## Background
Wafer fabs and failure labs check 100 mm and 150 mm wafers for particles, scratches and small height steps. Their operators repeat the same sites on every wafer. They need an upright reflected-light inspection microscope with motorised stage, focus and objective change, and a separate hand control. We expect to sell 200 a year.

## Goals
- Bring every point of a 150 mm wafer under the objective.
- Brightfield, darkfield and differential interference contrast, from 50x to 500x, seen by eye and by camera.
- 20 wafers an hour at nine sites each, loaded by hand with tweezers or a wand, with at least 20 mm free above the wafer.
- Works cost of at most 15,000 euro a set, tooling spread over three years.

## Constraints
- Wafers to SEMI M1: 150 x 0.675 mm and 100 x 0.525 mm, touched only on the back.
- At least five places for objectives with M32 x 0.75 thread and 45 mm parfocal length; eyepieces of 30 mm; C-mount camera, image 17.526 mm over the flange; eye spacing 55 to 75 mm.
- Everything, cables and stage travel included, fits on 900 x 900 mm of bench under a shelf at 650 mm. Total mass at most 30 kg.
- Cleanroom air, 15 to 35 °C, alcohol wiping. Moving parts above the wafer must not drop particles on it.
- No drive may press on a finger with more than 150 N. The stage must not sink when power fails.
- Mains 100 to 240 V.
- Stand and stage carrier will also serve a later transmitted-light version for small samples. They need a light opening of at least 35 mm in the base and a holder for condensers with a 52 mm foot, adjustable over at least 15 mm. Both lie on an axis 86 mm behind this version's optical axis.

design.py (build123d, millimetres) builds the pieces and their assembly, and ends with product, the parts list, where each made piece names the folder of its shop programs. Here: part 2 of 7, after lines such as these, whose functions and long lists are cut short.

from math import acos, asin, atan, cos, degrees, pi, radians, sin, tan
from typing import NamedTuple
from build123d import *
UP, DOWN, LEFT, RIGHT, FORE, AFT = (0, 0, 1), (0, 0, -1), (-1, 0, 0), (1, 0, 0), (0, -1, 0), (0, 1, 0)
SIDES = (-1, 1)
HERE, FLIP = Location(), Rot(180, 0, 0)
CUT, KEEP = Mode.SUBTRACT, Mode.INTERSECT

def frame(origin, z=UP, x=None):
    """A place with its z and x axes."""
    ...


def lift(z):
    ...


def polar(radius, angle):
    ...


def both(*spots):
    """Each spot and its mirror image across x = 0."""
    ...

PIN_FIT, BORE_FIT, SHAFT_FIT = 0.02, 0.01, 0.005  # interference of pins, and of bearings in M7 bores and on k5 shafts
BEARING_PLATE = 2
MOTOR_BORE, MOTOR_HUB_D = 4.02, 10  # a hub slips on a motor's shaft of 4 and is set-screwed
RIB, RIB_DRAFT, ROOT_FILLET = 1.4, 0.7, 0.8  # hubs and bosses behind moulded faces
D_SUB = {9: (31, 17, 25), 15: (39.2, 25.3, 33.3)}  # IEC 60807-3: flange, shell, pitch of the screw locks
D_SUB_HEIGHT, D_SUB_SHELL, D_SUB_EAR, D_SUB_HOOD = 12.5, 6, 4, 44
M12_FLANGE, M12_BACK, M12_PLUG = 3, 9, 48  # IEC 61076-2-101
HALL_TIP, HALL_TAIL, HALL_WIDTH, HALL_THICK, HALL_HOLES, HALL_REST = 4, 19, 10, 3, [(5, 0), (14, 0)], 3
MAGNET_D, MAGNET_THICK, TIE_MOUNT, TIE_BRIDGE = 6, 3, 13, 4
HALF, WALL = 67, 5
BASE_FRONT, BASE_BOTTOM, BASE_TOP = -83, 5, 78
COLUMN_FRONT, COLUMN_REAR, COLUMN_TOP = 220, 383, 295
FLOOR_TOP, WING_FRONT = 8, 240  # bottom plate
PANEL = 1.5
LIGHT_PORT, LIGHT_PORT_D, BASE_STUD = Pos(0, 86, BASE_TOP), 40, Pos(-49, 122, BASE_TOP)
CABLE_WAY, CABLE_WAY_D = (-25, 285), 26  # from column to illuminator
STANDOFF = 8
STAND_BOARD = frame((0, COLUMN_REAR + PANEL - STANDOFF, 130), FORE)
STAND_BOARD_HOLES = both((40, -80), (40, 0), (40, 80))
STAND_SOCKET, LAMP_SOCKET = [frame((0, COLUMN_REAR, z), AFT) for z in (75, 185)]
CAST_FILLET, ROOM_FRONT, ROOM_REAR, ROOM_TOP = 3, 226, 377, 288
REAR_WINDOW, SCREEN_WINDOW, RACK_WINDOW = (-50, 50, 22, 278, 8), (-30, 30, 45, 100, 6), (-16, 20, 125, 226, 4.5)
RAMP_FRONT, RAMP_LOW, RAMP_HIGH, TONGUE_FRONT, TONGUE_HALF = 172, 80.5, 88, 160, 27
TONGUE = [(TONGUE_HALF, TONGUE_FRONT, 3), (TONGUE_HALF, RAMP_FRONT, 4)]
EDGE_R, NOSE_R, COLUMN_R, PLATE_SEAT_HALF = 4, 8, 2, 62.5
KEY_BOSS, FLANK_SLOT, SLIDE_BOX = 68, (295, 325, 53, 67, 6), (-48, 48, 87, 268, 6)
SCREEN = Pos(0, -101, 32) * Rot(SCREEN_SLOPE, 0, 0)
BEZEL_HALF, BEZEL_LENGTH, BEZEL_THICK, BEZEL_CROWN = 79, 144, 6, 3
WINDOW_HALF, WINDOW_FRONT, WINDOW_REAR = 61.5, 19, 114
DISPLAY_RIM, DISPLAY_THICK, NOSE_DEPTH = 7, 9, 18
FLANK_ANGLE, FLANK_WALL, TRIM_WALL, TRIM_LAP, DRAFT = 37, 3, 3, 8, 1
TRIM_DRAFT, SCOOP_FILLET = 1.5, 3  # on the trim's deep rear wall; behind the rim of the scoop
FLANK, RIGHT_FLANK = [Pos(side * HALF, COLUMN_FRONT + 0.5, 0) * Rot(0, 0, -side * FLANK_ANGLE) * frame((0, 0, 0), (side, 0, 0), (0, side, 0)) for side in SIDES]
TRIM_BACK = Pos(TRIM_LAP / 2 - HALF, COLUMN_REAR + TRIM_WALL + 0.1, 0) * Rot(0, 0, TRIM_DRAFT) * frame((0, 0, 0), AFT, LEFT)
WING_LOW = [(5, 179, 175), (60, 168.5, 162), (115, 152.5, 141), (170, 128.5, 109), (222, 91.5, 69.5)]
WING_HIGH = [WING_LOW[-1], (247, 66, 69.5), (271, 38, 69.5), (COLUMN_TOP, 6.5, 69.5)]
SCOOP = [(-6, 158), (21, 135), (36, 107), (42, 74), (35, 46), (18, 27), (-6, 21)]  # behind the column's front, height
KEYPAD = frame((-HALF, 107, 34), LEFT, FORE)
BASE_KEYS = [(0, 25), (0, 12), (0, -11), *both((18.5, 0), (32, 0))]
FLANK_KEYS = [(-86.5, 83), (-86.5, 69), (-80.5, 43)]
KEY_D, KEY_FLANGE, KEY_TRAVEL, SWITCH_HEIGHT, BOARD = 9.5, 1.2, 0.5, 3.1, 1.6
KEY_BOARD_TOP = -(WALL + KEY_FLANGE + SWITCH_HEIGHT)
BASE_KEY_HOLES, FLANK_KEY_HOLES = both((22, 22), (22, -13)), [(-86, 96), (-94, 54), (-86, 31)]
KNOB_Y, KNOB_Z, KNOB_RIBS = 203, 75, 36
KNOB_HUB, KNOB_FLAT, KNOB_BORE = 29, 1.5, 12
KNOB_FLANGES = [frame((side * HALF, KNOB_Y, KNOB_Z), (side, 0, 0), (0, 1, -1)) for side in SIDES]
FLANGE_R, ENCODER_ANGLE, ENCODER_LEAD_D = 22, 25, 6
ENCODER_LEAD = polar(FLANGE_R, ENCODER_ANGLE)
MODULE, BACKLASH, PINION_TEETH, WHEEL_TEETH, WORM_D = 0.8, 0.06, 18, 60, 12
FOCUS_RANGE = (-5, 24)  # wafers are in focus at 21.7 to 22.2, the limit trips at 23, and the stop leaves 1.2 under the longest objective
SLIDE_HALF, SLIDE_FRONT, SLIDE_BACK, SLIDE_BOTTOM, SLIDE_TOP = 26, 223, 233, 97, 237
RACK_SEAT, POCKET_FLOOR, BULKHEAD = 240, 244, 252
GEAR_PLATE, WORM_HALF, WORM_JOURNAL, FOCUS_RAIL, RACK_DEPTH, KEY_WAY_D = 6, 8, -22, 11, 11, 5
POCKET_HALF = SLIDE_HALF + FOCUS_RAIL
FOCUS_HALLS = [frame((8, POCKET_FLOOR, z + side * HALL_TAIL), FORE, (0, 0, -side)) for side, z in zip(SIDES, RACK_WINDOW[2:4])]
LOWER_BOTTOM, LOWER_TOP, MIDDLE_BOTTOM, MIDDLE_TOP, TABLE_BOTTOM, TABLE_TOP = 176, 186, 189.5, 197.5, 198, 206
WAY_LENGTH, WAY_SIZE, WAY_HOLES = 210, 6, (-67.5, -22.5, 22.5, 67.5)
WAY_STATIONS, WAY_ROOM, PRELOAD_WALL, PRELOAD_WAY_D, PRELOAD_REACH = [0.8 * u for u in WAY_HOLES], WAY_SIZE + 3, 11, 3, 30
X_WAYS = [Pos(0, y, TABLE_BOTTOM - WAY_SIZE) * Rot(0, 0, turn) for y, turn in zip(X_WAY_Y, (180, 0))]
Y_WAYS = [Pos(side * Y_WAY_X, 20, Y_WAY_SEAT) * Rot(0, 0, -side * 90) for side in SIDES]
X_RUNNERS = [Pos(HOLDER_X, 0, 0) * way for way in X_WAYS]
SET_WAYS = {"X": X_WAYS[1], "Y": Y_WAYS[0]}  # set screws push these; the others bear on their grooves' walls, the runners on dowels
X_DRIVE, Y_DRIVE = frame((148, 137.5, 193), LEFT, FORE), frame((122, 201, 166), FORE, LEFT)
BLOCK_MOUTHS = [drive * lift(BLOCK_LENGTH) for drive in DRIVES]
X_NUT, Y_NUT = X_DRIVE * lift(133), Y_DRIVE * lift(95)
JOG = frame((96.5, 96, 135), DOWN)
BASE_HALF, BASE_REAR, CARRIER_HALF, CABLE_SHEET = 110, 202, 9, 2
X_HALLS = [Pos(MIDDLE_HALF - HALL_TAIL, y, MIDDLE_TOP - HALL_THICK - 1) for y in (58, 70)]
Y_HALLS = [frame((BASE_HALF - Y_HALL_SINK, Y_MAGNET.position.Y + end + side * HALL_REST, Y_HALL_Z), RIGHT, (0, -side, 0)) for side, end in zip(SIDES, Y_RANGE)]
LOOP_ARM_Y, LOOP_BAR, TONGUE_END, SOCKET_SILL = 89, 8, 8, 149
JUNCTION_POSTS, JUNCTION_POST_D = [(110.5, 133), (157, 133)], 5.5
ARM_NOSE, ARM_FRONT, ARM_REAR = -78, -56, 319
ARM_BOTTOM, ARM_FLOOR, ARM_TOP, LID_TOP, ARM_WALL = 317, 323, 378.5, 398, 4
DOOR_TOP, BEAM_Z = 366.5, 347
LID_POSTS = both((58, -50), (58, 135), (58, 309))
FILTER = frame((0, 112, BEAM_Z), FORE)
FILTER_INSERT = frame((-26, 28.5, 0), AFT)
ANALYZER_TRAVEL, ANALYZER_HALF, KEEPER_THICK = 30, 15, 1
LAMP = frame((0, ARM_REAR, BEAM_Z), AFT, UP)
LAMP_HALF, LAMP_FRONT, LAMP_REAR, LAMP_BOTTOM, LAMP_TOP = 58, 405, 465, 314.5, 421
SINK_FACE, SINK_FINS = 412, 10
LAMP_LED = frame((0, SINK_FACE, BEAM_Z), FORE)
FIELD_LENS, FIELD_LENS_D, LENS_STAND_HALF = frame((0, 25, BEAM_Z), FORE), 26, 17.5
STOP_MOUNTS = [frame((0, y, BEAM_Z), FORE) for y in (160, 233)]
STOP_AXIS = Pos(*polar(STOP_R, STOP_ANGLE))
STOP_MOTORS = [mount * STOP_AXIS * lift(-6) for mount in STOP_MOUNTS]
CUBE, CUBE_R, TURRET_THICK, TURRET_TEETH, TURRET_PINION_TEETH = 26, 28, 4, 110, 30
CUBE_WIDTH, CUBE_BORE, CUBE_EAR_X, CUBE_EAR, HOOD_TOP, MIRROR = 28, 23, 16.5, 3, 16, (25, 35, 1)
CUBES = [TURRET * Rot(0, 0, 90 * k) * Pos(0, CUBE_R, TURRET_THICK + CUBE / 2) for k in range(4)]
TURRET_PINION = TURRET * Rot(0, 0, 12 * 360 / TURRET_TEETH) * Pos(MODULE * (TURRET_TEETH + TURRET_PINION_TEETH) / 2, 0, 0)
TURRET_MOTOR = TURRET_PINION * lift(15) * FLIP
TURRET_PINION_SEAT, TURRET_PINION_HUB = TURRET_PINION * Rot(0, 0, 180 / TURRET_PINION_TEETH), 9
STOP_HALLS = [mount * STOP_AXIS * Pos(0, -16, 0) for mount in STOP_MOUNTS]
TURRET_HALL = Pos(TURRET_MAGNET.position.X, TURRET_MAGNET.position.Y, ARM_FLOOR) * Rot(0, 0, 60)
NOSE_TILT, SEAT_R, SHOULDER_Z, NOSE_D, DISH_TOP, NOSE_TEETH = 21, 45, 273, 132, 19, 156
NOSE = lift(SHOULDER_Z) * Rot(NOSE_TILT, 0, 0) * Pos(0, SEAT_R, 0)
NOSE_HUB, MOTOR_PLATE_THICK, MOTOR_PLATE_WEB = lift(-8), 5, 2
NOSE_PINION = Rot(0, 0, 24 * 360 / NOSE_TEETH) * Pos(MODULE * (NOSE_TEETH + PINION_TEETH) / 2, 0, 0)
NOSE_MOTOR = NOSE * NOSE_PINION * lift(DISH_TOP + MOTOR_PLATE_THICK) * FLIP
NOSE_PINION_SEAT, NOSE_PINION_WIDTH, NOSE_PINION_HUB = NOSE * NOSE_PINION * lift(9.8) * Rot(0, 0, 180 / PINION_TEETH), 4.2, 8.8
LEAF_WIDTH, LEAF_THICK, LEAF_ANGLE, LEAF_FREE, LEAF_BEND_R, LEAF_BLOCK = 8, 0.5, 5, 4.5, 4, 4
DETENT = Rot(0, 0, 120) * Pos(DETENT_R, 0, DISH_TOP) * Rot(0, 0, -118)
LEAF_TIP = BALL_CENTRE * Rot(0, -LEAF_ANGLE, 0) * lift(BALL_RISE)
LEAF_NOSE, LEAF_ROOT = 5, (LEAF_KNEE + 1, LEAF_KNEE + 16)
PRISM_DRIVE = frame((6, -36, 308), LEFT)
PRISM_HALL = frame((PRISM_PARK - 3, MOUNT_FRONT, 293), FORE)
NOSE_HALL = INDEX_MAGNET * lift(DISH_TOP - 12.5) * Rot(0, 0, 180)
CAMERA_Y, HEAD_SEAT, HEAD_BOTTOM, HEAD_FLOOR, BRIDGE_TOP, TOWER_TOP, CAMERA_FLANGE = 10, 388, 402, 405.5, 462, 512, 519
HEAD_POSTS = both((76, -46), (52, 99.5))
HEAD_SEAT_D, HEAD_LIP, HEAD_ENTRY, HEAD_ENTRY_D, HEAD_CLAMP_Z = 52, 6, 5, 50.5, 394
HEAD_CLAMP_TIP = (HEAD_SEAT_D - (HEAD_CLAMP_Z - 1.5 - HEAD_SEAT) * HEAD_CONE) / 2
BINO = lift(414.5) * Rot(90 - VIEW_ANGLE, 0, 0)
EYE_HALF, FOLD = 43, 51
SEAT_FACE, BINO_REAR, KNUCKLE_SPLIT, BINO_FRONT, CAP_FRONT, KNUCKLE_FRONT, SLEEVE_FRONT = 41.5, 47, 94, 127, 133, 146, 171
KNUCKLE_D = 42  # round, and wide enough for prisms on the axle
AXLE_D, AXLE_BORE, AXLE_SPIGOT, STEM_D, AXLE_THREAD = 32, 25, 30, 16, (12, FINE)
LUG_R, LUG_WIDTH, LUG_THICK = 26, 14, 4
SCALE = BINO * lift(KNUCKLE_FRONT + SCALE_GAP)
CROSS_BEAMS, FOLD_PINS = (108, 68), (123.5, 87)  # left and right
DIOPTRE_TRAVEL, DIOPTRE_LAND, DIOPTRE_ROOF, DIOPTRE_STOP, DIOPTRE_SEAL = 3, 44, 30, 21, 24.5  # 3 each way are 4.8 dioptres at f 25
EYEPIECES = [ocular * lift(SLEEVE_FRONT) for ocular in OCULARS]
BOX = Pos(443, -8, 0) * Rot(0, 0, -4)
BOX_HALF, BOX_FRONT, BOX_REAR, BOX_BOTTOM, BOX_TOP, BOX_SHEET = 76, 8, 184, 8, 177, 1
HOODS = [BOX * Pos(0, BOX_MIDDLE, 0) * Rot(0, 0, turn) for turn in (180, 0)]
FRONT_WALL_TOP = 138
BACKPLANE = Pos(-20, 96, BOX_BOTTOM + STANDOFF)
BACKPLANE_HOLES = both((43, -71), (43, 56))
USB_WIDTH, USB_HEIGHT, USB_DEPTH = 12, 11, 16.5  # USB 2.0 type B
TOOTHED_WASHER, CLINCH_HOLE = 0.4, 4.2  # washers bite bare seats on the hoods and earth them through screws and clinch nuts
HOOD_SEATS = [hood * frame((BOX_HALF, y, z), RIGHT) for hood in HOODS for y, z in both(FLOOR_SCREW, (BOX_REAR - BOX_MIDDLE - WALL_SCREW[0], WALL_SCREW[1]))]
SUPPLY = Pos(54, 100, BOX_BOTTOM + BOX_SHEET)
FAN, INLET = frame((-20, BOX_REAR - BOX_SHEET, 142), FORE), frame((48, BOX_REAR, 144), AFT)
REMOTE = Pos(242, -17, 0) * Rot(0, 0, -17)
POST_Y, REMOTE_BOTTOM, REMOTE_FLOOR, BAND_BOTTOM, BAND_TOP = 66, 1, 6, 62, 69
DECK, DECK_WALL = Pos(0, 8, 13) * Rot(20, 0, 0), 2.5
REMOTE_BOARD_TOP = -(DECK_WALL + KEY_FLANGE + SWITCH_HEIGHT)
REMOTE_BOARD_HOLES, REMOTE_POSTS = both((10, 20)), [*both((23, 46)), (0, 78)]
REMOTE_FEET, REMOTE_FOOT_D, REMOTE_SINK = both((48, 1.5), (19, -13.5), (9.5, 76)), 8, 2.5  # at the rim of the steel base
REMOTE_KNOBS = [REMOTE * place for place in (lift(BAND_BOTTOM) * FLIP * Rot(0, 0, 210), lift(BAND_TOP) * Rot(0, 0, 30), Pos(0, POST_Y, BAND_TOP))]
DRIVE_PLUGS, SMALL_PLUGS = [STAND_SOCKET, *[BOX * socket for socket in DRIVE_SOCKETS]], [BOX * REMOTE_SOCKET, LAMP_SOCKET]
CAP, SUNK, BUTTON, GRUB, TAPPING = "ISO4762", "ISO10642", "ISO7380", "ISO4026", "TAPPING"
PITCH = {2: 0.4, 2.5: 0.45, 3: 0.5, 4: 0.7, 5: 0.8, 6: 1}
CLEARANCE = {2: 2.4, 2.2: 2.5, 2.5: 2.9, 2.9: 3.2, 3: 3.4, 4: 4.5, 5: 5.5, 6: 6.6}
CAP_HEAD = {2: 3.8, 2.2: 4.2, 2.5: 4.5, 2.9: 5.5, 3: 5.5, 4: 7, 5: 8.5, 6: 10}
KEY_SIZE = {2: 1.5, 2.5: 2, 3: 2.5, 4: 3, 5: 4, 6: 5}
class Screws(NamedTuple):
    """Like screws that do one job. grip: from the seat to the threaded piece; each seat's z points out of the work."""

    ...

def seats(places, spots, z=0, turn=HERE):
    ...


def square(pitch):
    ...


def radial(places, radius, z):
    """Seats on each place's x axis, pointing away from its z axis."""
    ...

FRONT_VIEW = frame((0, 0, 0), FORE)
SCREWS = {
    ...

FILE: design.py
    "X runner screw": Screws(CAP, 2, 8, 3.5, seats(X_RUNNERS, [(u, 3) for u in WAY_HOLES], 2.5, FLIP)),
    "Y runner screw": Screws(CAP, 2, 8, 3.5, seats(Y_WAYS, [(u, 3) for u in WAY_HOLES], 2.5, FLIP)),
    "X way screw": Screws(CAP, 2.5, 6, 2.5, seats(X_WAYS, [(u, -3.5) for u in WAY_STATIONS], -2.5, FLIP)),
    "Y way screw": Screws(CAP, 2.5, 6, 2, seats(Y_WAYS, [(u, -3.5) for u in WAY_STATIONS], -2, FLIP)),
    **{f"{letter} preload screw": Screws(GRUB, 2.5, 10, 10 - PRELOAD_WALL, [way * frame((u, -WAY_SIZE - 10, WAY_SIZE / 2), FORE) for u in WAY_STATIONS]) for letter, way in SET_WAYS.items()},
    "X motor screw": Screws(CAP, 2, 6, 4, seats(X_DRIVE, square(16), 4)),
    "Y motor screw": Screws(CAP, 2, 6, 4, seats(Y_DRIVE, square(16), 4)),
    **{f"{letter} bearing screw": Screws(CAP, 2, 6, BEARING_PLATE, seats(mouth, both((7.2, 0)), BEARING_PLATE)) for letter, mouth in zip("XY", BLOCK_MOUTHS)},
    "X block screw": Screws(CAP, 3, 12, 6.5, [X_DRIVE * frame((18, -10, z), FORE) for z in (7, 29)]),
    "Y block screw": Screws(CAP, 3, 12, 6.5, [Y_DRIVE * frame((18, -3.5, z), AFT) for z in (7, 29)]),
    "X carrier screw": Screws(CAP, 3, 10, 4, [X_NUT * frame((6.5, 9, z), LEFT) for z in (15, 25)]),
    "Y carrier screw": Screws(CAP, 3, 10, 4, [Y_NUT * frame((x, -19.5, 15), AFT) for x in (-4.5, 4.5)]),
    "Stage encoder screw": Screws(CAP, 2, 6, 1.5, seats(JOG, both((8.5, 0)), 1.5)),
    "X limit screw": Screws(SUNK, 2.5, 6, HALL_THICK, seats(X_HALLS, HALL_HOLES, HALL_THICK)),
    "Y limit screw": Screws(SUNK, 2.5, 8, HALL_THICK, seats(Y_HALLS, HALL_HOLES, HALL_THICK)),
    "Loop arm screw": Screws(BUTTON, 3, 8, CABLE_SHEET, seats(HERE, [(137, LOOP_ARM_Y), (145, LOOP_ARM_Y)], MIDDLE_BOTTOM - CABLE_SHEET, FLIP)),
    "Socket plate screw": Screws(BUTTON, 3, 8, CABLE_SHEET, seats(FRONT_VIEW, [(66, 181), (101, 181)], -BASE_REAR - CABLE_SHEET, FLIP)),
    "Junction screw": Screws(TAPPING, 2.2, 9.5, CABLE_SHEET, seats(FRONT_VIEW, JUNCTION_POSTS, -BASE_REAR - CABLE_SHEET, FLIP)),
    "Plug screw": Screws(CAP, 3, 8, D_SUB_EAR, [seat for plug, pins in zip(DRIVE_PLUGS + SMALL_PLUGS, (15, 15, 15, 15, 9, 9)) for seat in seats(plug, both((D_SUB[pins][2] / 2, 0)), D_SUB_SHELL + D_SUB_EAR)]),
    "Riser screw": Screws(CAP, 6, 25, 15, seats(HERE, both((54, 236), (54, 305)), COLUMN_TOP + 15)),
    "Illuminator screw": Screws(CAP, 6, 16, 6, seats(HERE, both((50, 172), (50, 280)), ARM_FLOOR)),
    "Lid screw": Screws(CAP, 3, 20, 14, seats(HERE, LID_POSTS, ARM_TOP + 14)),
    "Keeper screw": Screws(BUTTON, 3, 6, 1, seats(HERE, both((34, -20), (34, 20)), ARM_TOP - KEEPER_THICK, FLIP)),
    "Stop mount screw": Screws(CAP, 3, 10, 5, [mount * frame((x, ARM_FLOOR + 5 - BEAM_Z, -15), AFT) for mount in STOP_MOUNTS for x in (-12, 4)]),
    "Lens stand screw": Screws(CAP, 3, 10, 5, [FIELD_LENS * frame((side * 8, ARM_FLOOR + 5 - BEAM_Z, -9), AFT) for side in SIDES]),
    "Stop motor screw": Screws(CAP, 2, 6, 3.8, seats(STOP_MOTORS, square(16), 3.8)),
    "Stop disc screw": Screws(GRUB, 2.5, 3, -1, radial([mount * STOP_AXIS for mount in STOP_MOUNTS], 5, 4)),
    "Cube screw": Screws(CAP, 2, 6, CUBE_EAR, seats(CUBES, both((CUBE_EAR_X, 4.5)), CUBE_EAR - CUBE / 2)),
    "Turret motor screw": Screws(CAP, 2, 5, 3, seats(TURRET_MOTOR, square(16), 3)),
    "Stool screw": Screws(CAP, 3, 20, 15, seats(TURRET_PINION, both((5, 19)), 8)),
    "Turret pinion screw": Screws(GRUB, 2.5, 3, -1, radial([TURRET_PINION_SEAT], MOTOR_HUB_D / 2, TURRET_PINION_HUB - 2.5)),
    "Filter holder screw": Screws(GRUB, 3, 8, -1, [FILTER * FILTER_INSERT]),
    "Lamp tube screw": Screws(CAP, 3, 10, ARM_WALL, seats(LAMP, [polar(21, a) for a in (0, 120, 240)], -ARM_WALL, FLIP)),
    "Lamp house screw": Screws(CAP, 3, 8, PANEL, seats(LAMP, [polar(25, a) for a in (0, 120, 240)], LAMP_FRONT + PANEL - ARM_REAR)),
    "Heat sink screw": Screws(BUTTON, 4, 8, PANEL, seats(HERE, both((46, SINK_FACE + 5)), LAMP_TOP) + seats(HERE, both((20, SINK_FACE + 5)), LAMP_BOTTOM, FLIP)),
    "LED screw": Screws(CAP, 2.5, 6, BOARD, seats(LAMP_LED, both((9, 0)), BOARD)),
    "Nosepiece screw": Screws(CAP, 4, 12, 6, seats(HERE, both((38, -19), (22, 36)), ARM_FLOOR)),
    "Dish screw": Screws(SUNK, 3, 8, 3, seats(NOSE, both((32, -12), (27, -41)), DISH_TOP - 3, FLIP)),
    "Motor plate screw": Screws(CAP, 3, 8, MOTOR_PLATE_THICK, seats(NOSE * NOSE_PINION, [(-13, -6), (-13, 6)], DISH_TOP + MOTOR_PLATE_THICK)),
    "Detent screw": Screws(CAP, 2.5, 8, LEAF_BLOCK + LEAF_THICK, seats(NOSE * DETENT, [(LEAF_ROOT[0] + 4, 0), (LEAF_ROOT[1] - 4, 0)], LEAF_BLOCK + LEAF_THICK)),
    "Detent ball screw": Screws(CAP, 2, 4, LEAF_THICK, [NOSE * DETENT * LEAF_TIP * lift(LEAF_THICK)]),
    "Gearmotor screw": Screws(CAP, 2, 5, MOTOR_PLATE_WEB, seats(NOSE_MOTOR, [(0, -5.5), (0, 5.5)], MOTOR_PLATE_WEB)),
    "Nosepiece pinion screw": Screws(GRUB, 2.5, 3, -1, radial([NOSE_PINION_SEAT], MOTOR_HUB_D / 2, NOSE_PINION_HUB - 2.5)),
    "Actuator screw": Screws(GRUB, 3, 5, -10, [PRISM_DRIVE * frame((0, 12.5, -11), AFT)]),
    "Stop sensor screw": Screws(SUNK, 2.5, 8, HALL_THICK, seats(STOP_HALLS, HALL_HOLES, HALL_THICK)),
    "Turret sensor screw": Screws(SUNK, 2.5, 8, HALL_THICK, seats(TURRET_HALL, HALL_HOLES, HALL_THICK)),
    "Nosepiece sensor screw": Screws(SUNK, 2.5, 6, HALL_THICK, seats(NOSE_HALL, HALL_HOLES, HALL_THICK)),
    "Prism sensor screw": Screws(SUNK, 2.5, 8, HALL_THICK, seats(PRISM_HALL, HALL_HOLES, HALL_THICK)),
    "Head clamp screw": Screws(CAP, 4, 40, 24, [frame((HEAD_CLAMP_TIP + 40, 0, HEAD_CLAMP_Z), RIGHT)]),
    "Dovetail screw": Screws(SUNK, 3, 8, 4, seats(HERE, both((28, -14), (28, 14)), LID_TOP, FLIP)),
    "Prism seat screw": Screws(SUNK, 4, 10, 3.5, seats(HERE, both((19, -44), (19, 36)), HEAD_BOTTOM, FLIP)),
    "Head cover screw": Screws(SUNK, 3, 8, HEAD_FLOOR - HEAD_BOTTOM, seats(HERE, HEAD_POSTS, HEAD_BOTTOM, FLIP)),
    "Axle screw": Screws(SUNK, 4, 10, LUG_THICK, seats(BINO, [(0, side * LUG_R) for side in SIDES], SEAT_FACE + LUG_THICK)),
    "Fold stop screw": Screws(GRUB, 3, 10, -1, [BINO * lift(s) * Rot(0, 0, -side * FOLD / 2) * frame((0, KNUCKLE_D / 2 + 1, 0), AFT) for side, s in zip(SIDES, FOLD_PINS)]),
    "Scale cap screw": Screws(GRUB, 2.5, 6, -2, radial([SCALE * Rot(0, 0, 90)], AXLE_THREAD[0] / 2 + 6, 3)),
    "Dioptre stop screw": Screws(GRUB, 2.5, 5, -1, radial([place * Rot(0, 0, 90) for place in EYEPIECES], DIOPTRE_LAND / 2 - 0.5, DIOPTRE_STOP)),
    "Eyepiece screw": Screws(GRUB, 3, 6, -1, radial([place * Rot(0, 0, 90) for place in EYEPIECES], 20.98, -3)),
    "Hood screw": Screws(BUTTON, 3, 6, TOOTHED_WASHER + BOX_SHEET, [seat * lift(TOOTHED_WASHER) for seat in HOOD_SEATS]),
    "Box front screw": Screws(TAPPING, 2.9, 6.5, BOX_SHEET, seats(BOX * FRONT_VIEW, both((64, 24), (64, FRONT_WALL_TOP - 8)), -BOX_FRONT - BOX_SHEET, FLIP)),
    "Tray screw": Screws(TAPPING, 2.9, 6.5, BOX_SHEET, seats(HOODS, [(x, side * 40) for x in (7, 65) for side in SIDES], BOX_TOP - BOX_SHEET, FLIP)),
    "Supply screw": Screws(BUTTON, 3, 5, BOX_SHEET, seats(BOX * SUPPLY, [(0, -40), (0, 40)], -BOX_SHEET, FLIP)),
    "Backplane screw": Screws(CAP, 3, 6, BOARD, seats(BOX * BACKPLANE, BACKPLANE_HOLES, BOARD)),
    "Card retainer screw": Screws(TAPPING, 2.9, 6.5, BOX_SHEET, seats(BOX * FRONT_VIEW, [(-34, 102), (-6, 102)], -BOX_REAR, FLIP)),
    "Fan screw": Screws(BUTTON, 4, 8, BOX_SHEET, seats(BOX * FAN, square(50), -BOX_SHEET, FLIP)),
    "Inlet screw": Screws(TAPPING, 2.9, 6.5, 3, seats(BOX * INLET, [(0, -20), (0, 20)], 3)),
    "Remote base screw": Screws(TAPPING, 2.9, 13, REMOTE_FLOOR - REMOTE_BOTTOM - REMOTE_SINK, seats(REMOTE, REMOTE_POSTS, REMOTE_BOTTOM + REMOTE_SINK, FLIP)),
    "Remote board screw": Screws(TAPPING, 2.2, 6.5, BOARD, seats(REMOTE * DECK, REMOTE_BOARD_HOLES, REMOTE_BOARD_TOP - BOARD, FLIP)),
    "Remote arm screw": Screws(TAPPING, 2.9, 9.5, 4, seats(REMOTE * Pos(0, POST_Y, 0), [polar(11.5, a) for a in (40, 140, 225, 315)], BAND_BOTTOM - 4, FLIP)),
    "Remote encoder screw": Screws(TAPPING, 2.2, 6.5, 1.5, seats(REMOTE_KNOBS, both((8.5, 0)), 1.5)),
}


class Dowels(NamedTuple):
    """Like ISO 2338 pins. Each place lies on the joint; its z points from the piece that grips the pin into the one that it locates."""

    d: float
    length: float
    proud: float
    places: list


DOWELS = {
    "Gear bracket pin": Dowels(4, 10, 5, seats(FRONT_VIEW, both((43, 170)), -BULKHEAD, FLIP)),
    "X runner pin": Dowels(2.5, 6, 3, seats(X_RUNNERS, both((45, WAY_SIZE + 1.25)), WAY_SIZE, FLIP)),
    "Y runner pin": Dowels(2.5, 6, 3, seats(Y_WAYS, both((45, WAY_SIZE + 1.25)), WAY_SIZE, FLIP)),
    "Lid pin": Dowels(3, 8, 3, seats(HERE, both((53, -57)), ARM_TOP)),
    "Nosepiece pin": Dowels(3, 8, 3, seats(HERE, both((40, 20)), ARM_BOTTOM)),
    "Stop mount pin": Dowels(3, 8, 3, [mount * frame((x, ARM_FLOOR - BEAM_Z, -15), AFT) for mount in STOP_MOUNTS for x in (-4, 34)]),
    "Lens stand pin": Dowels(3, 8, 3, [FIELD_LENS * frame((side * 14, ARM_FLOOR - BEAM_Z, -9.5), AFT) for side in SIDES]),
    "Cube pin": Dowels(2.5, 6, 2, seats(CUBES, both((CUBE_EAR_X, -3)), -CUBE / 2)),
}

# ---------------------------------------------------------------- sketches and features


def outline(*corners):
    """A polygon through (u, v); a third number rounds that corner."""
    with BuildSketch() as sketch:
        with BuildLine():
            Polyline(*[corner[:2] for corner in corners], close=True)
        make_face()
        for corner in corners:
            if len(corner) == 3:
                fillet(sketch.vertices().sort_by_distance((*corner[:2], 0))[0], corner[2])
    return sketch.sketch


def symmetric(*corners):
    """An outline from its right half."""
    return outline(*corners, *[(-corner[0], *corner[1:]) for corner in reversed(corners)])


def rect(u0, u1, v0, v1, radius=0):
    with BuildSketch() as sketch:
        with Locations(((u0 + u1) / 2, (v0 + v1) / 2)):
            Rectangle(abs(u1 - u0), abs(v1 - v0))
        if radius:
            fillet(sketch.vertices(), radius)
    return sketch.sketch


def discs(d, spots=((0, 0),)):
    with BuildSketch() as sketch:
        with Locations(*spots):
            Circle(d / 2)
    return sketch.sketch


def slots(length, width, spots=((0, 0),), angle=0):
    with BuildSketch() as sketch:
        with Locations(*spots):
            SlotOverall(length, width, rotation=angle)
    return sketch.sketch


def along_z(sketch, z0, z1, mode=Mode.ADD, at=HERE):
    """Extrudes a sketch in (x, y)."""
    extrude(at * lift(min(z0, z1)) * sketch, abs(z1 - z0), dir=Plane(at).z_dir, mode=mode)


def along_x(sketch, x0, x1, mode=Mode.ADD, at=HERE):
    """Extrudes a sketch in (y, z)."""
    along_z(sketch, x0, x1, mode, at * Plane.YZ.location)


def along_y(sketch, y0, y1, mode=Mode.ADD, at=HERE):
    """Extrudes a sketch in (x, z)."""
    along_z(sketch, -y0, -y1, mode, at * Plane.XZ.location)


def turned(*profile, mode=Mode.ADD, at=HERE):
    """Revolves a profile of (diameter, z) about z."""
    section = outline(*[(corner[0] / 2, *corner[1:]) for corner in profile])
    revolve(at * Plane.XZ.location * section, Axis(at.position, Plane(at).z_dir), mode=mode)


def relief(d, pitch, shoulder, way):
    """The groove in which an outside thread ends at a shoulder; way: along z toward its tip."""
    end = shoulder + way * round(1.6 * pitch, 1)
    turned((round(d - 1.4 * pitch, 1), shoulder), (d, shoulder), (d, end), (round(d - 1.4 * pitch, 1), end), mode=CUT)


def bosses(d, spots, tip, root, at=HERE):
    """Moulded posts that widen by the draft from their tips to their roots."""
    for spot in spots:
        turned((0, tip), (d, tip), (d + 2 * abs(root - tip) * tan(radians(DRAFT)), root), (0, root), at=at * Pos(*spot))


def hollow_round_posts(room, places, d, bore, seat, length):
    """Takes its room out of a moulding, but for posts along each place's z; they are cored to the wall, with draft behind the seat."""
    slope = 2 * tan(radians(RIB_DRAFT))
    with BuildPart() as posts:
        for place in places:
            turned((0, 0), (d, 0), (d + length * slope, length), (0, length), at=place)
    with BuildPart() as pins:
        for place in places:
            turned((0, 0), (bore, 0), (bore, seat), (bore - (length - seat) * slope, length), (0, length), at=place)
        add(room, mode=KEEP)
    add(room - posts.part, mode=CUT)
    roots = edges().filter_by(GeomType.BSPLINE).filter_by(lambda edge: posts.part.distance_to(edge @ 0.5) < 0.01)
    fillet(roots.filter_by_position(Axis(places[0]), 1, length), ROOT_FILLET)
    add(pins.part, mode=CUT)


def flutes(count, pitch_d, d, z0, z1):
    along_z(discs(d, [polar(pitch_d / 2, (k + 0.5) * 360 / count) for k in range(count)]), z0, z1, CUT)


def at_seats(name, own, profile):
    with BuildPart() as hole:
        turned(*profile)
    return [own.inverse() * seat * hole.part for seat in SCREWS[name].seats]


def clearance_holes(name, own=HERE, sink=0, d=None):
    """Through holes for a set of screws in the piece placed at own, countersunk or with a counterbore of depth sink."""
    screws = SCREWS[name]
    d, head = d or CLEARANCE[screws.d], CAP_HEAD[screws.d] + 0.5
    if screws.standard == SUNK:
        mouth = [(d, (d - 2.24 * screws.d) / 2), (2.24 * screws.d, 0), (0, 0)]
    else:
        mouth = [(d, 0), (head, 0), (head, sink), (0, sink)] if sink else [(d, 0), (0, 0)]
    add(at_seats(name, own, [(0, -screws.grip), (d, -screws.grip), *mouth]), mode=CUT)


def tapped_holes(name, own=HERE, through=0):
    """Threads that go 1.5 pitches past the tips, in holes 1.5 pitches deeper, or through that thickness; pilots for tapping screws."""
    standard, d, length, grip, _ = SCREWS[name]
    if standard == TAPPING:
        d, end = round(0.78 * d, 1), -grip - through if through else -length - 1
        bottom = [(d, end), (0, end)]
    elif through or standard == GRUB:
        end = -grip - through if through else -length - 1.5
        bottom = [(d, end), (0, end)]
    else:
        end, core = -length - 1.5 * PITCH[d], d - PITCH[d]
        bottom = [(d, end), (core, end), (core, end - 1.5 * PITCH[d]), (0, end - 1.5 * PITCH[d])]
    add(at_seats(name, own, [(0, -grip), (d, -grip), *bottom]), mode=CUT)


def reamed_hole(d, depth, through, place):
    """A blind one is drilled deeper than the reamer goes."""
    along_z(discs(d), 0, depth, CUT, place)
    if not through:
        along_z(discs(round(d - 0.2, 1)), depth, depth + 0.8, CUT, place)


def pin_seats(name, own=HERE, through=0):
    """Reamed holes that grip a set of dowels, blind or through that thickness."""
    d, length, proud, places = DOWELS[name]
    for place in places:
        reamed_hole(d - PIN_FIT, through or length - proud, through, own.inverse() * place * FLIP)


def pin_holes(name, own=HERE, through=0):
    """Reamed holes that slip over a set of dowels."""
    d, _, proud, places = DOWELS[name]
    for place in places:
        reamed_hole(d + PIN_FIT, through or proud + 1, through, own.inverse() * place)


def gear(teeth):
    """An involute wheel of 20 degrees, with a tooth on +x."""
    pitch_r = MODULE * teeth / 2
    base, root, tip = pitch_r * cos(radians(20)), pitch_r - 1.25 * MODULE, pitch_r + MODULE
    start = max(base, root)

    def flank(radius, middle, side):
        pressure = acos(base / max(radius, base))
        half = (pi * MODULE / 2 - BACKLASH) / (2 * pitch_r) + tan(radians(20)) - radians(20) - tan(pressure) + pressure
        return polar(radius, middle + side * degrees(half))

    edges = []
    for k in range(teeth):
        middle = k * 360 / teeth
        for side in SIDES:
            edges.append(Edge.make_three_point_arc(*[flank(radius, middle, side) for radius in (start, pitch_r, tip)]))
            if root < start:
                edges.append(Edge.make_line(flank(root, middle, side), flank(start, middle, side)))
        edges.append(Edge.make_line(flank(tip, middle, -1), flank(tip, middle, 1)))
        edges.append(Edge.make_line(flank(root, middle, 1), flank(root, middle + 360 / teeth, -1)))
    return Face(Wire(edges))


def rack(first, last, depth):
    """A rack along u, its pitch line on v = 0, with gaps first to last counted from u = 0."""
    pitch, slope = pi * MODULE, tan(radians(20))
    half = pitch / 4 + BACKLASH / 2
    gap = [(side * (half + v * slope), v) for side, v in ((-1, MODULE), (-1, -1.25 * MODULE), (1, -1.25 * MODULE), (1, MODULE))]
    u0, u1 = (first - 0.6) * pitch, (last + 0.6) * pitch
    return outline((u0, -depth), (u0, MODULE), *[(k * pitch + u, v) for k in range(first, last + 1) for u, v in gap], (u1, MODULE), (u1, -depth))


def dovetail(half, wide, narrow):
    """A dovetail of 60 degrees, widest at v = wide."""
    return symmetric((half, wide), (half - abs(narrow - wide) * tan(radians(30)), narrow))


def channel(u0, u1, back, tips, thick):
    """A U of bent sheet, its inside radius one thickness."""
    inner = back + (thick if tips > back else -thick)
    return outline((u0, tips), (u0, back, 2 * thick), (u1, back, 2 * thick), (u1, tips), (u1 - thick, tips), (u1 - thick, inner, thick), (u0 + thick, inner, thick), (u0 + thick, tips))


def side_view(place, y, z):
    """Where a point of a tilted frame lies in (y, z)."""
    spot = (place * Pos(0, y, z)).position
    return spot.Y, spot.Z

# ---------------------------------------------------------------- standard and bought parts


def make_screw(standard, d, length):
    with BuildPart() as screw:
        tip = [(0, -length), (0.76 * d, -length), (d, 0.12 * d - length)]
        if standard == CAP:
            top = d
            turned(*tip, (d, 0), (CAP_HEAD[d], 0), (CAP_HEAD[d], 0.9 * d), (0.9 * CAP_HEAD[d], top), (0, top))
        elif standard == SUNK:
            top = 0
            turned(*tip, (d, -0.62 * d), (2.24 * d, top), (0, top))
        elif standard == BUTTON:
            top = 0.55 * d
            turned(*tip, (d, 0), (1.9 * d, 0), (1.9 * d, 0.08 * d), (1.72 * d, 0.22 * d), (0.8 * d, top), (0, top))
        elif standard == GRUB:
            top = 0
            turned(*tip, (d, top), (0, top))
        else:
            top = 0.83 * d
            turned((0, -length), (0.2 * d, -length), (d, 0.8 * d - length), (d, 0), (1.9 * d, 0), (1.9 * d, 0.48 * d), (1.24 * d, top), (0, top))
        with BuildSketch(Plane.XY.offset(top)):
            if standard == TAPPING:
                Rectangle(d, 0.25 * d)
                Rectangle(0.25 * d, d)
            else:
                RegularPolygon({CAP: KEY_SIZE[d], GRUB: d / 2}.get(standard, 0.62 * d) / 2, 6, major_radius=False)
        extrude(amount=-0.45 * d, mode=CUT)
    return screw.part


def make_ring(bore, d, height):
    """Washers, standoffs, windows; without a bore, pins and discs."""
    with BuildPart() as ring:
        turned((bore, 0), (d, 0), (d, height), (bore, height))
    return ring.part


def make_o_ring(bore, cord):
    with BuildPart() as ring:
        Torus((bore + cord) / 2, cord / 2)
    return ring.part


def make_nut(d, flats, height):
    with BuildPart() as nut:
        with BuildSketch():
            RegularPolygon(flats / 2, 6, major_radius=False)
            Circle(d / 2, mode=CUT)
        extrude(amount=height)
    return nut.part


def make_bearing(bore, d, width):
    """Inner and outer ring."""
    split = round(bore + 0.32 * (d - bore), 1)
    return make_ring(bore, split, width), make_ring(split + 0.1, d, width)


def make_foot(d, height):
    with BuildPart() as foot:
        turned((0, 0), (d, 0), (0.84 * d, -height), (0, -height))
    return foot.part


def make_lens(d, edge, crown):
    """Plano-convex, its flat face on z = 0."""
    with BuildPart() as lens:
        with BuildSketch(Plane.XZ):
            with BuildLine():
                Polyline((0, edge + crown), (0, 0), (d / 2, 0), (d / 2, edge))
                TangentArc((0, edge + crown), (d / 2, edge), tangent=(1, 0))
            make_face()
        revolve(axis=Axis.Z)
    return lens.part


def make_stepper(size, length, pilot, shaft, hole_pitch, thread):
    """A two-phase stepper's case, its face on z = 0."""
    with BuildPart() as case:
        along_z(rect(-size / 2, size / 2, -size / 2, size / 2), -length, 0)
        chamfer(case.edges().filter_by(Axis.Z), size / 14)
        along_z(discs(pilot), 0, 1.5)
        along_z(discs(shaft + 0.1), 3 - length, 2, CUT)
        along_z(discs(thread, square(hole_pitch)), -1.6 * thread, 0, CUT)
    return case.part


def make_shaft(d, z0, z1):
    with BuildPart() as shaft:
        along_z(discs(d), z0, z1)
        chamfer(shaft.edges().filter_by(GeomType.CIRCLE), 0.3)
    return shaft.part


def make_way(length, size, screws, own):
    """The fixed rail of a crossed-roller way, along x."""
    with BuildPart() as rail:
        vee = size / 5
        along_x(outline((-size, 0), (-0.05, 0), (-0.05, size / 2 - vee), (-0.05 - vee, size / 2), (-0.05, size / 2 + vee), (-0.05, size - 0.2), (-size, size - 0.2)), -length / 2, length / 2)
        if size == FOCUS_RAIL:
            clearance_holes(screws, own, sink=size)
        else:
            tapped_holes(screws, own, through=size)
    return rail.part


def make_runner(length, size, screws, own):
    with BuildPart() as rail:
        vee = size / 5
        along_x(outline((size, 0.2), (0, 0.2), (0, size / 2 - vee), (-vee, size / 2), (0, size / 2 + vee), (0, size), (size, size)), -length / 2, length / 2)
        if size == WAY_SIZE:
            clearance_holes(screws, own, sink=size)
        else:
            tapped_holes(screws, own, through=size)
    return rail.part


def make_key_switch():
    with BuildPart() as switch:
        along_z(rect(-3, 3, -3, 3), 0, 2.4)
        along_z(discs(3.1), 1, SWITCH_HEIGHT, CUT)
    return switch.part


def make_encoder():
    with BuildPart() as case:
        turned((0, 0), (22, 0), (22, 1.5), (12, 1.5), (12, 11), (6.1, 11), (6.1, 2), (0, 2))
        along_z(discs(2.4, both((8.5, 0))), 0, 1.5, CUT)
    return case.part


def make_encoder_shaft():
    with BuildPart() as shaft:
        along_z(discs(6), 2, 21)
        along_z(rect(1.5, 4, -4, 4), 12, 21, CUT)
    return shaft.part


def make_hall_switch():
    with BuildPart() as switch:
        along_z(rect(-HALL_TIP, HALL_TAIL, -HALL_WIDTH / 2, HALL_WIDTH / 2, 1), 0, HALL_THICK)
        clearance_holes("Focus limit screw", FOCUS_HALLS[0])
    return switch.part


def magnet_seats(places, own=HERE, d=MAGNET_D):
    for place in places:
        along_z(discs(d + 0.1), 0, MAGNET_THICK, CUT, own.inverse() * place)


def make_tie_mount():
    with BuildPart() as mount:
        along_z(rect(-TIE_MOUNT / 2, TIE_MOUNT / 2, -TIE_MOUNT / 2, TIE_MOUNT / 2, 1), 0, 1.2)
        along_y(rect(-3.5, 3.5, 1, TIE_BRIDGE) - rect(-1.8, 1.8, 1.2, 2.9), -2, 2)
    return mount.part


def d_shell(pins, grown=0):
    """The D of a D-sub: its sides lean by 10 degrees."""
    half, high = D_SUB[pins][1] / 2 + grown, 4.2 + grown
    return symmetric((half - 2 * high * tan(radians(10)), high, 2.5 + grown), (half, -high, 2.5 + grown))


def d_sub_locks(pins, d):
    return discs(d, both((D_SUB[pins][2] / 2, 0)))


def d_sub_opening(pins):
    return d_shell(pins, 1) + slots(D_SUB[pins][2] + 6, 6)


def make_d_sub_socket(pins, depth):
    """For a board, with screw locks; its flange lies behind the panel, on z = 0."""
    with BuildPart() as socket:
        along_z(rect(-D_SUB[pins][0] / 2, D_SUB[pins][0] / 2, -D_SUB_HEIGHT / 2, D_SUB_HEIGHT / 2, 1), -depth, 0)
        along_z(d_shell(pins), 0, D_SUB_SHELL)
        along_z(d_sub_locks(pins, 5) - d_sub_locks(pins, 3), 0, D_SUB_SHELL)
        along_z(discs(1, [(1.385 * (k - pins // 2), 1.42 if k % 2 else -1.42) for k in range(pins)]), 1, D_SUB_SHELL, CUT)
    return socket.part


def make_d_sub_plug(pins):
    flange, hood, ears = D_SUB[pins][0] / 2, D_SUB[pins][2] / 2 - 3.5, D_SUB_SHELL + D_SUB_EAR
    with BuildPart() as plug:
        along_z(d_shell(pins, 0.5) - d_shell(pins, 0.05), 2, D_SUB_SHELL)
        along_z(rect(-flange, flange, -7.5, 7.5, 2) - d_sub_locks(pins, CLEARANCE[3]), D_SUB_SHELL, ears)
        along_y(symmetric((hood, ears), (hood, 24, 6), (6, 37, 2)), -7.5, 7.5)
        turned((0, 37), (10, 37), (8, D_SUB_HOOD), (0, D_SUB_HOOD))
    return plug.part


def usb_shell():
    return rect(-USB_WIDTH / 2, USB_WIDTH / 2, -USB_HEIGHT / 2, USB_HEIGHT / 2)


def make_usb_socket():
    """For a board; its mouth lies on z = 0."""
    with BuildPart() as socket:
        along_z(usb_shell(), -USB_DEPTH, 0)
        along_z(symmetric((4.2, 3.9), (4.2, -2.4), (2.7, -3.9)) - rect(-2.8, 2.8, -1.6, 1.6), -8.9, 0, CUT)
    return socket.part


def make_clinch_nut():
    with BuildPart() as nut:
        turned((3, -0.9), (CLINCH_HOLE, -0.9), (CLINCH_HOLE, 0), (6.3, 0), (6.3, 1.5), (3, 1.5))
    return nut.part


def make_m12_socket():
    with BuildPart() as socket:
        with BuildSketch():
            RegularPolygon(7.5, 6, major_radius=False)
        extrude(amount=M12_FLANGE)
        turned((0, -M12_BACK), (12, -M12_BACK), (12, 13), (9, 13), (9, 5), (0, 5))
    return socket.part


def make_m12_plug():
    with BuildPart() as plug:
        turned((0, 6), (8.6, 6), (8.6, 13), (12, 13), (12, 5), (15, 5), (15, 18), (12, 18), (12, 19), (14, 19), (14, 36, 8), (8.5, M12_PLUG), (0, M12_PLUG))
    return plug.part


def knob_hub(mouth, roof, grip=6):
    """The hub under a knob's roof; its D-hole, relieved in the corners, is pressed on a shaft of 6 and narrows behind the seat."""
    seat = discs(5.93) - rect(KNOB_FLAT, 4, -4, 4)
    extrude(lift(mouth) * offset(seat, RIB, mode=Mode.PRIVATE), roof - mouth, taper=-RIB_DRAFT)
    with BuildSketch() as core:
        add(seat)
        fillet(core.vertices().group_by(Axis.X)[-1], 1.5)
    along_z(seat + discs(2, [(0.7, side * 2.1) for side in SIDES]), mouth, mouth + grip, CUT)
    extrude(lift(mouth + grip) * core.sketch, roof - mouth - grip, taper=RIB_DRAFT, mode=CUT)
    fillet(edges().filter_by_position(Axis.Z, roof - 0.1, roof + 0.1).filter_by(lambda edge: edge.distance_to((0, 0, roof)) < 6), ROOT_FILLET)


# ---------------------------------------------------------------- stand


def slide_pocket(grown=0):
    """Sides and corner radius, seen from the front; its ends are the focus stops. The left way bears on its wall; set screws push the right one."""
    return -POCKET_HALF - grown, POCKET_HALF + 1 + grown, SLIDE_BOTTOM + FOCUS_RANGE[0] - grown, SLIDE_TOP + FOCUS_RANGE[1] + grown, 4.5


def stand_room(stock=0):
    """The cored room of the stand, open below; stock lies on the pads that are machined."""
    inner = HALF - WALL
    low, high = [side_view(SCREEN, y, -NOSE_DEPTH - 6) for y in (16, BEZEL_LENGTH + 5)]
    roof = [(*low, 5), (*high, 5), (42, BASE_TOP - WALL, 4), (176, BASE_TOP - WALL, 20), (194, 79.5, 20), (ROOM_FRONT, 82.5, 1), (ROOM_FRONT, ROOM_TOP, 5), (ROOM_REAR, ROOM_TOP, 5)]
    pads = {  # for each pair of screws: reach to the front and to the rear, bottom, top
        "Bottom screw": ((7, 7, -10, 35), (7, 7, -10, 21), (7, 7, -10, 21), (7, 25, -10, 21)),
        "Riser screw": ((25, 7, 279, COLUMN_TOP), (7, 7, 279, COLUMN_TOP)),
    }
    with BuildPart() as room:
        along_x(outline((low[0], -10), *roof, (ROOM_REAR, -10)), -inner, inner)
        walls = room.part.shell()
        along_y(rect(*SLIDE_BOX), ROOM_FRONT - 2, BULKHEAD + stock, CUT)
        for name, pairs in pads.items():
            for k, (x, y, _) in enumerate(seat.position for seat in SCREWS[name].seats):
                fore, aft, bottom, top = pairs[k // 2]
                along_z(rect(x - SIDES[k % 2] * 7, 1.5 * x, y - fore, y + aft, 6), bottom, top, CUT)
        along_z(discs(11, [(seat.position.X, seat.position.Y) for seat in SCREWS["Key holder screw"].seats]), KEY_BOSS - stock, BASE_TOP, CUT)
        fillet(room.edges().filter_by(lambda edge: edge.center().Z > -9 and walls.distance_to(edge @ 0.5) < 0.01), CAST_FILLET)
    return room.part


def floor_seats():
    """The pads in the base are milled back for the bottom plate."""
    return [(WALL - HALF, HALF - WALL, seat.position.Y - 16, seat.position.Y + 16, 5) for seat in SCREWS["Bottom screw"].seats[:4:2]]


def base_bevels():
    """The bevels of the base's upper edges deepen toward the screen."""
    for side in SIDES:
        bevel = [frame((0, y, 0), FORE) * outline((side * (HALF - 3.5), BASE_TOP + 1), (side * (HALF + 0.5), BASE_TOP + 1), (side * (HALF + 0.5), BASE_TOP - depth)) for y, depth in ((RAMP_FRONT, 2), (20, 18))]
        loft(bevel, ruled=True, mode=CUT)


def make_stand():
    with BuildPart() as stand:
        along_y(symmetric((HALF, BASE_BOTTOM), (HALF, BASE_TOP, EDGE_R)), BASE_FRONT, COLUMN_FRONT)
        along_z(symmetric((HALF, BASE_FRONT, NOSE_R), (HALF, COLUMN_REAR)), 0, BASE_TOP, KEEP)
        base_bevels()
        # Ramp over the knob shaft, with its tongue
        along_x(outline((RAMP_FRONT, BASE_BOTTOM), (RAMP_FRONT, RAMP_LOW), (COLUMN_FRONT, RAMP_HIGH), (224, RAMP_HIGH), (224, BASE_BOTTOM)), -HALF, HALF)
        along_z(symmetric(*TONGUE, (TONGUE_HALF + 5, RAMP_FRONT), (TONGUE_HALF + 5, RAMP_FRONT + 4)), BASE_TOP, RAMP_LOW)
        along_z(symmetric((HALF, COLUMN_FRONT, COLUMN_R), (HALF, COLUMN_REAR)), BASE_BOTTOM, COLUMN_TOP)
        along_z(rect(-80, 80, -20, BEZEL_LENGTH + 0.2), -NOSE_DEPTH, 70, CUT, SCREEN)
        # Cored room and its windows
        add(stand_room(), mode=CUT)
        along_y(rect(*REAR_WINDOW), ROOM_REAR - 1, COLUMN_REAR, CUT)
        along_z(rect(*SCREEN_WINDOW), -26, -NOSE_DEPTH, CUT, SCREEN)
        # Machined seats
        along_y(rect(*slide_pocket()), COLUMN_FRONT, POCKET_FLOOR, CUT)
        along_y(rect(*RACK_WINDOW), POCKET_FLOOR, BULKHEAD, CUT)
        along_y(rect(-PLATE_SEAT_HALF, PLATE_SEAT_HALF, RAMP_HIGH, COLUMN_TOP + 10, 3), COLUMN_FRONT, COLUMN_FRONT + PANEL, CUT)
        along_z(rect(-HALF, HALF, WING_FRONT, COLUMN_REAR), 0, FLOOR_TOP, CUT)
        for pad in floor_seats():
            along_z(rect(*pad), 0, FLOOR_TOP, CUT)
        for flange in KNOB_FLANGES:
            along_z(discs(KNOB_BORE), -WALL - CAST_FILLET, 0, CUT, flange)
        along_z(discs(ENCODER_LEAD_D, [ENCODER_LEAD]), -WALL, 0, CUT, KNOB_FLANGES[1])  # encoder lead
        along_x(rect(*FLANK_SLOT), -HALF, WALL - HALF, CUT)  # flank key lead
        along_z(discs(KEY_D + 0.5, BASE_KEYS), -WALL, 0, CUT, KEYPAD)
        along_z(discs(LIGHT_PORT_D), -WALL, 0, CUT, LIGHT_PORT)
        along_z(discs(4), -WALL, 0, CUT, BASE_STUD)
        along_z(discs(CABLE_WAY_D, [CABLE_WAY]), 280, COLUMN_TOP, CUT)
        for name in ("Bottom screw", "Riser screw", "Column plate screw", "Key holder screw", "Gear bracket screw", "Trim screw", "Earth screw"):
            tapped_holes(name)
        for name in ("Rear panel screw", "Screen housing screw", "Flange screw", "Focus way screw", "Focus limit screw"):
            tapped_holes(name, through=8)
        tapped_holes("Focus preload screw")
        for seat in SCREWS["Focus preload screw"].seats:  # the key's way, behind the right flank
            along_z(discs(KEY_WAY_D), 1, HALF - seat.position.X, CUT, seat)
        pin_seats("Gear bracket pin")
        clearance_holes("Cover screw")
    return stand.part


def on_flank(reach, depth):
    """Where a point behind the left flank's face lies in (x, y)."""
    spot = (FLANK * Pos(-reach, 0, -depth)).position
    return spot.X, spot.Y


def make_bottom_plate():
    (x0, y0), (x1, y1) = on_flank(23, 4), on_flank(170, 4)
    with BuildPart() as plate:
        along_z(symmetric((61, -76, 4), (61, y0), (-x0, y0), (-x1, y1, 5), (-x1, COLUMN_REAR - 3, 4)), BASE_BOTTOM, FLOOR_TOP)
        clearance_holes("Bottom screw")
    return plate.part


def make_column_plate():
    with BuildPart() as plate:
        along_y(symmetric((62, 88.5, 3), (62, COLUMN_TOP - 0.5)), COLUMN_FRONT, COLUMN_FRONT + PANEL)
        along_y(rect(-20, 20, 126, 199, 1), COLUMN_FRONT, COLUMN_FRONT + PANEL, CUT)
        clearance_holes("Column plate screw")
    return plate.part


def make_rear_panel():
    with BuildPart() as panel:
        along_y(rect(-58.5, 58.5, 12, 290, 3), COLUMN_REAR, COLUMN_REAR + PANEL)
        along_z(d_sub_opening(15), 0, PANEL, CUT, STAND_SOCKET)
        along_z(d_sub_opening(9), 0, PANEL, CUT, LAMP_SOCKET)
        along_y(slots(30, 3, [(8 * k, 250) for k in range(-4, 5)], 90), COLUMN_REAR, COLUMN_REAR + PANEL, CUT)
        along_z(discs(4.2, STAND_BOARD_HOLES), -STANDOFF, 0, CUT, STAND_BOARD)
        clearance_holes("Rear panel screw")
    return panel.part


def make_board(shape, holes, d=3.2):
    with BuildPart() as board:
        along_z(shape, 0, BOARD)
        if holes:
            along_z(discs(d, holes), 0, BOARD, CUT)
    return board.part


def make_stand_board():
    return make_board(rect(-46, 46, -86, 86, 2), STAND_BOARD_HOLES)


def make_base_key_board():
    return make_board(rect(-42, 42, -19, 31, 2), BASE_KEY_HOLES)


def make_flank_key_board():
    return make_board(rect(-112, -73, 26, 101, 2), FLANK_KEY_HOLES)


def scoop(grown):
    """The hollow for the hand behind a focus knob; it widens outward."""
    with BuildPart() as hollow:
        for x, spread in ((-HALF + 2, 0.88), (-HALF - 45, 1.12)):
            with BuildSketch(Plane.YZ.offset(x)):
                with BuildLine():
                    spots = [Vector(COLUMN_FRONT + y * spread, z) for y, z in SCOOP]
                    curve = Spline(*spots, mode=Mode.PRIVATE)
                    rim = Spline(*[spot + curve.tangent_at(spot).rotate(Axis.Z, 90) * grown for spot in spots])
                    Line(rim @ 1, rim @ 0)
                make_face()
        loft(ruled=True)
    return hollow.part


def flank_shell():
    """The left flank in its own frame, its face on z = 0."""
    stand = FLANK.inverse()
    with BuildPart() as flank:
        with BuildSketch():
            with BuildLine():
                for rows in (WING_LOW, WING_HIGH):
                    Spline(*[(-reach, z) for z, reach, _ in rows])
                Polyline((-WING_HIGH[-1][1], COLUMN_TOP), (1, COLUMN_TOP), (1, BASE_BOTTOM), (-WING_LOW[0][1], BASE_BOTTOM))
            make_face()
        extrude(amount=-FLANK_WALL)
        add(stand * scoop(FLANK_WALL))
        back = flank.faces().filter_by(Plane.XY).sort_by(Axis.Z)[0]
        fillet(back.edges().sort_by_distance((-max(SCOOP)[0], KNOB_Z, -FLANK_WALL))[0], SCOOP_FILLET)
        split(bisect_by=Plane.XY, keep=Keep.BOTTOM)
        split(bisect_by=Plane(stand * frame((-HALF, 0, 0), RIGHT)), keep=Keep.BOTTOM)
        along_z(rect(-2, 5, 0, COLUMN_TOP), -10, 0, CUT)  # a land in place of a feather edge
        add(stand * scoop(0), mode=CUT)
    return flank.part


def make_left_flank():
    with BuildPart() as flank:
        add(flank_shell())
        bosses(KEY_D + 4, FLANK_KEYS, -WALL, -1)
        bosses(6, FLANK_KEY_HOLES, KEY_BOARD_TOP, -1)
        extrude(lift(-WALL) * discs(KEY_D + 0.4, FLANK_KEYS), WALL, taper=-DRAFT, mode=CUT)
        for u, v in FLANK_KEYS:  # label fields
            along_z(rect(u - 42, u - 9, v - 4.5, v + 4.5, 0.5), -0.5, 0, CUT)
        tapped_holes("Flank key screw", FLANK)
    return flank.part


def make_right_flank():
    with BuildPart() as flank:
        mirror(flank_shell(), Plane.YZ)
    return flank.part


def wing(inset=0):
    """The room behind the left flank, out to the trim's face or so far inside it."""

    def section(z, reach, half):
        front, rear = Vector(on_flank(reach, FLANK_WALL)), Vector(-half, COLUMN_REAR + TRIM_WALL)
        way = (rear - front).normalized()
        front, rear = [end + Vector(way.Y, -way.X) * inset for end in (front - 12 * way, rear + 8 * way)]
        return lift(z) * outline((front.X, front.Y), (rear.X, rear.Y), (-50, rear.Y), (-50, 180), (front.X - 5, 180))

    with BuildPart() as body:
        for rows in (WING_LOW, WING_HIGH):
            loft([section(*row) for row in rows])
        split(bisect_by=Plane(FLANK * lift(-FLANK_WALL)), keep=Keep.BOTTOM)
        split(bisect_by=Plane(TRIM_BACK * lift(-inset)), keep=Keep.BOTTOM)
        back = body.faces().filter_by(Plane(TRIM_BACK))[0]
        fillet(back.edges().filter_by(lambda edge: edge.center().X < -60 and BASE_BOTTOM + 1 < edge.center().Z < COLUMN_TOP - 1), 1.5 * TRIM_WALL - inset)
    return body.part


def make_left_trim(drilled=True):
    with BuildPart() as column:
        along_z(rect(-HALF, 0, COLUMN_FRONT - 20, COLUMN_REAR + TRIM_WALL), 0, COLUMN_TOP)
        split(bisect_by=Plane(TRIM_BACK * lift(-TRIM_WALL)), keep=Keep.BOTTOM)
    with BuildPart() as trim:
        add(wing())
        hollow_round_posts(wing(TRIM_WALL), [SCREWS["Cover screw"].seats[0] * lift(-WALL) * FLIP], 5.5, 2.3, 3, 20)
        add(column.part, mode=CUT)
        split(bisect_by=Plane.YZ.offset(TRIM_LAP - HALF), keep=Keep.BOTTOM)  # its rear wall laps over the column
        if drilled:
            clearance_holes("Trim screw", sink=1)
    return trim.part


def make_right_trim(drilled=True):
    with BuildPart() as trim:
        mirror(make_left_trim(drilled), Plane.YZ)
    return trim.part


def screen_window(rim, radius=1):
    return rect(-WINDOW_HALF - rim, WINDOW_HALF + rim, WINDOW_FRONT - rim, WINDOW_REAR + rim, radius)


def bezel_crown(drop=0):
    """The bezel from the side: its face is bowed."""
    with BuildSketch() as side:
        with BuildLine():
            face = ThreePointArc((0, -1.5 - drop), (BEZEL_LENGTH / 2, BEZEL_CROWN - drop), (BEZEL_LENGTH, -drop))
            Polyline(face @ 1, (BEZEL_LENGTH, -BEZEL_THICK), (0, -BEZEL_THICK), face @ 0)
        make_face()
    return side.sketch
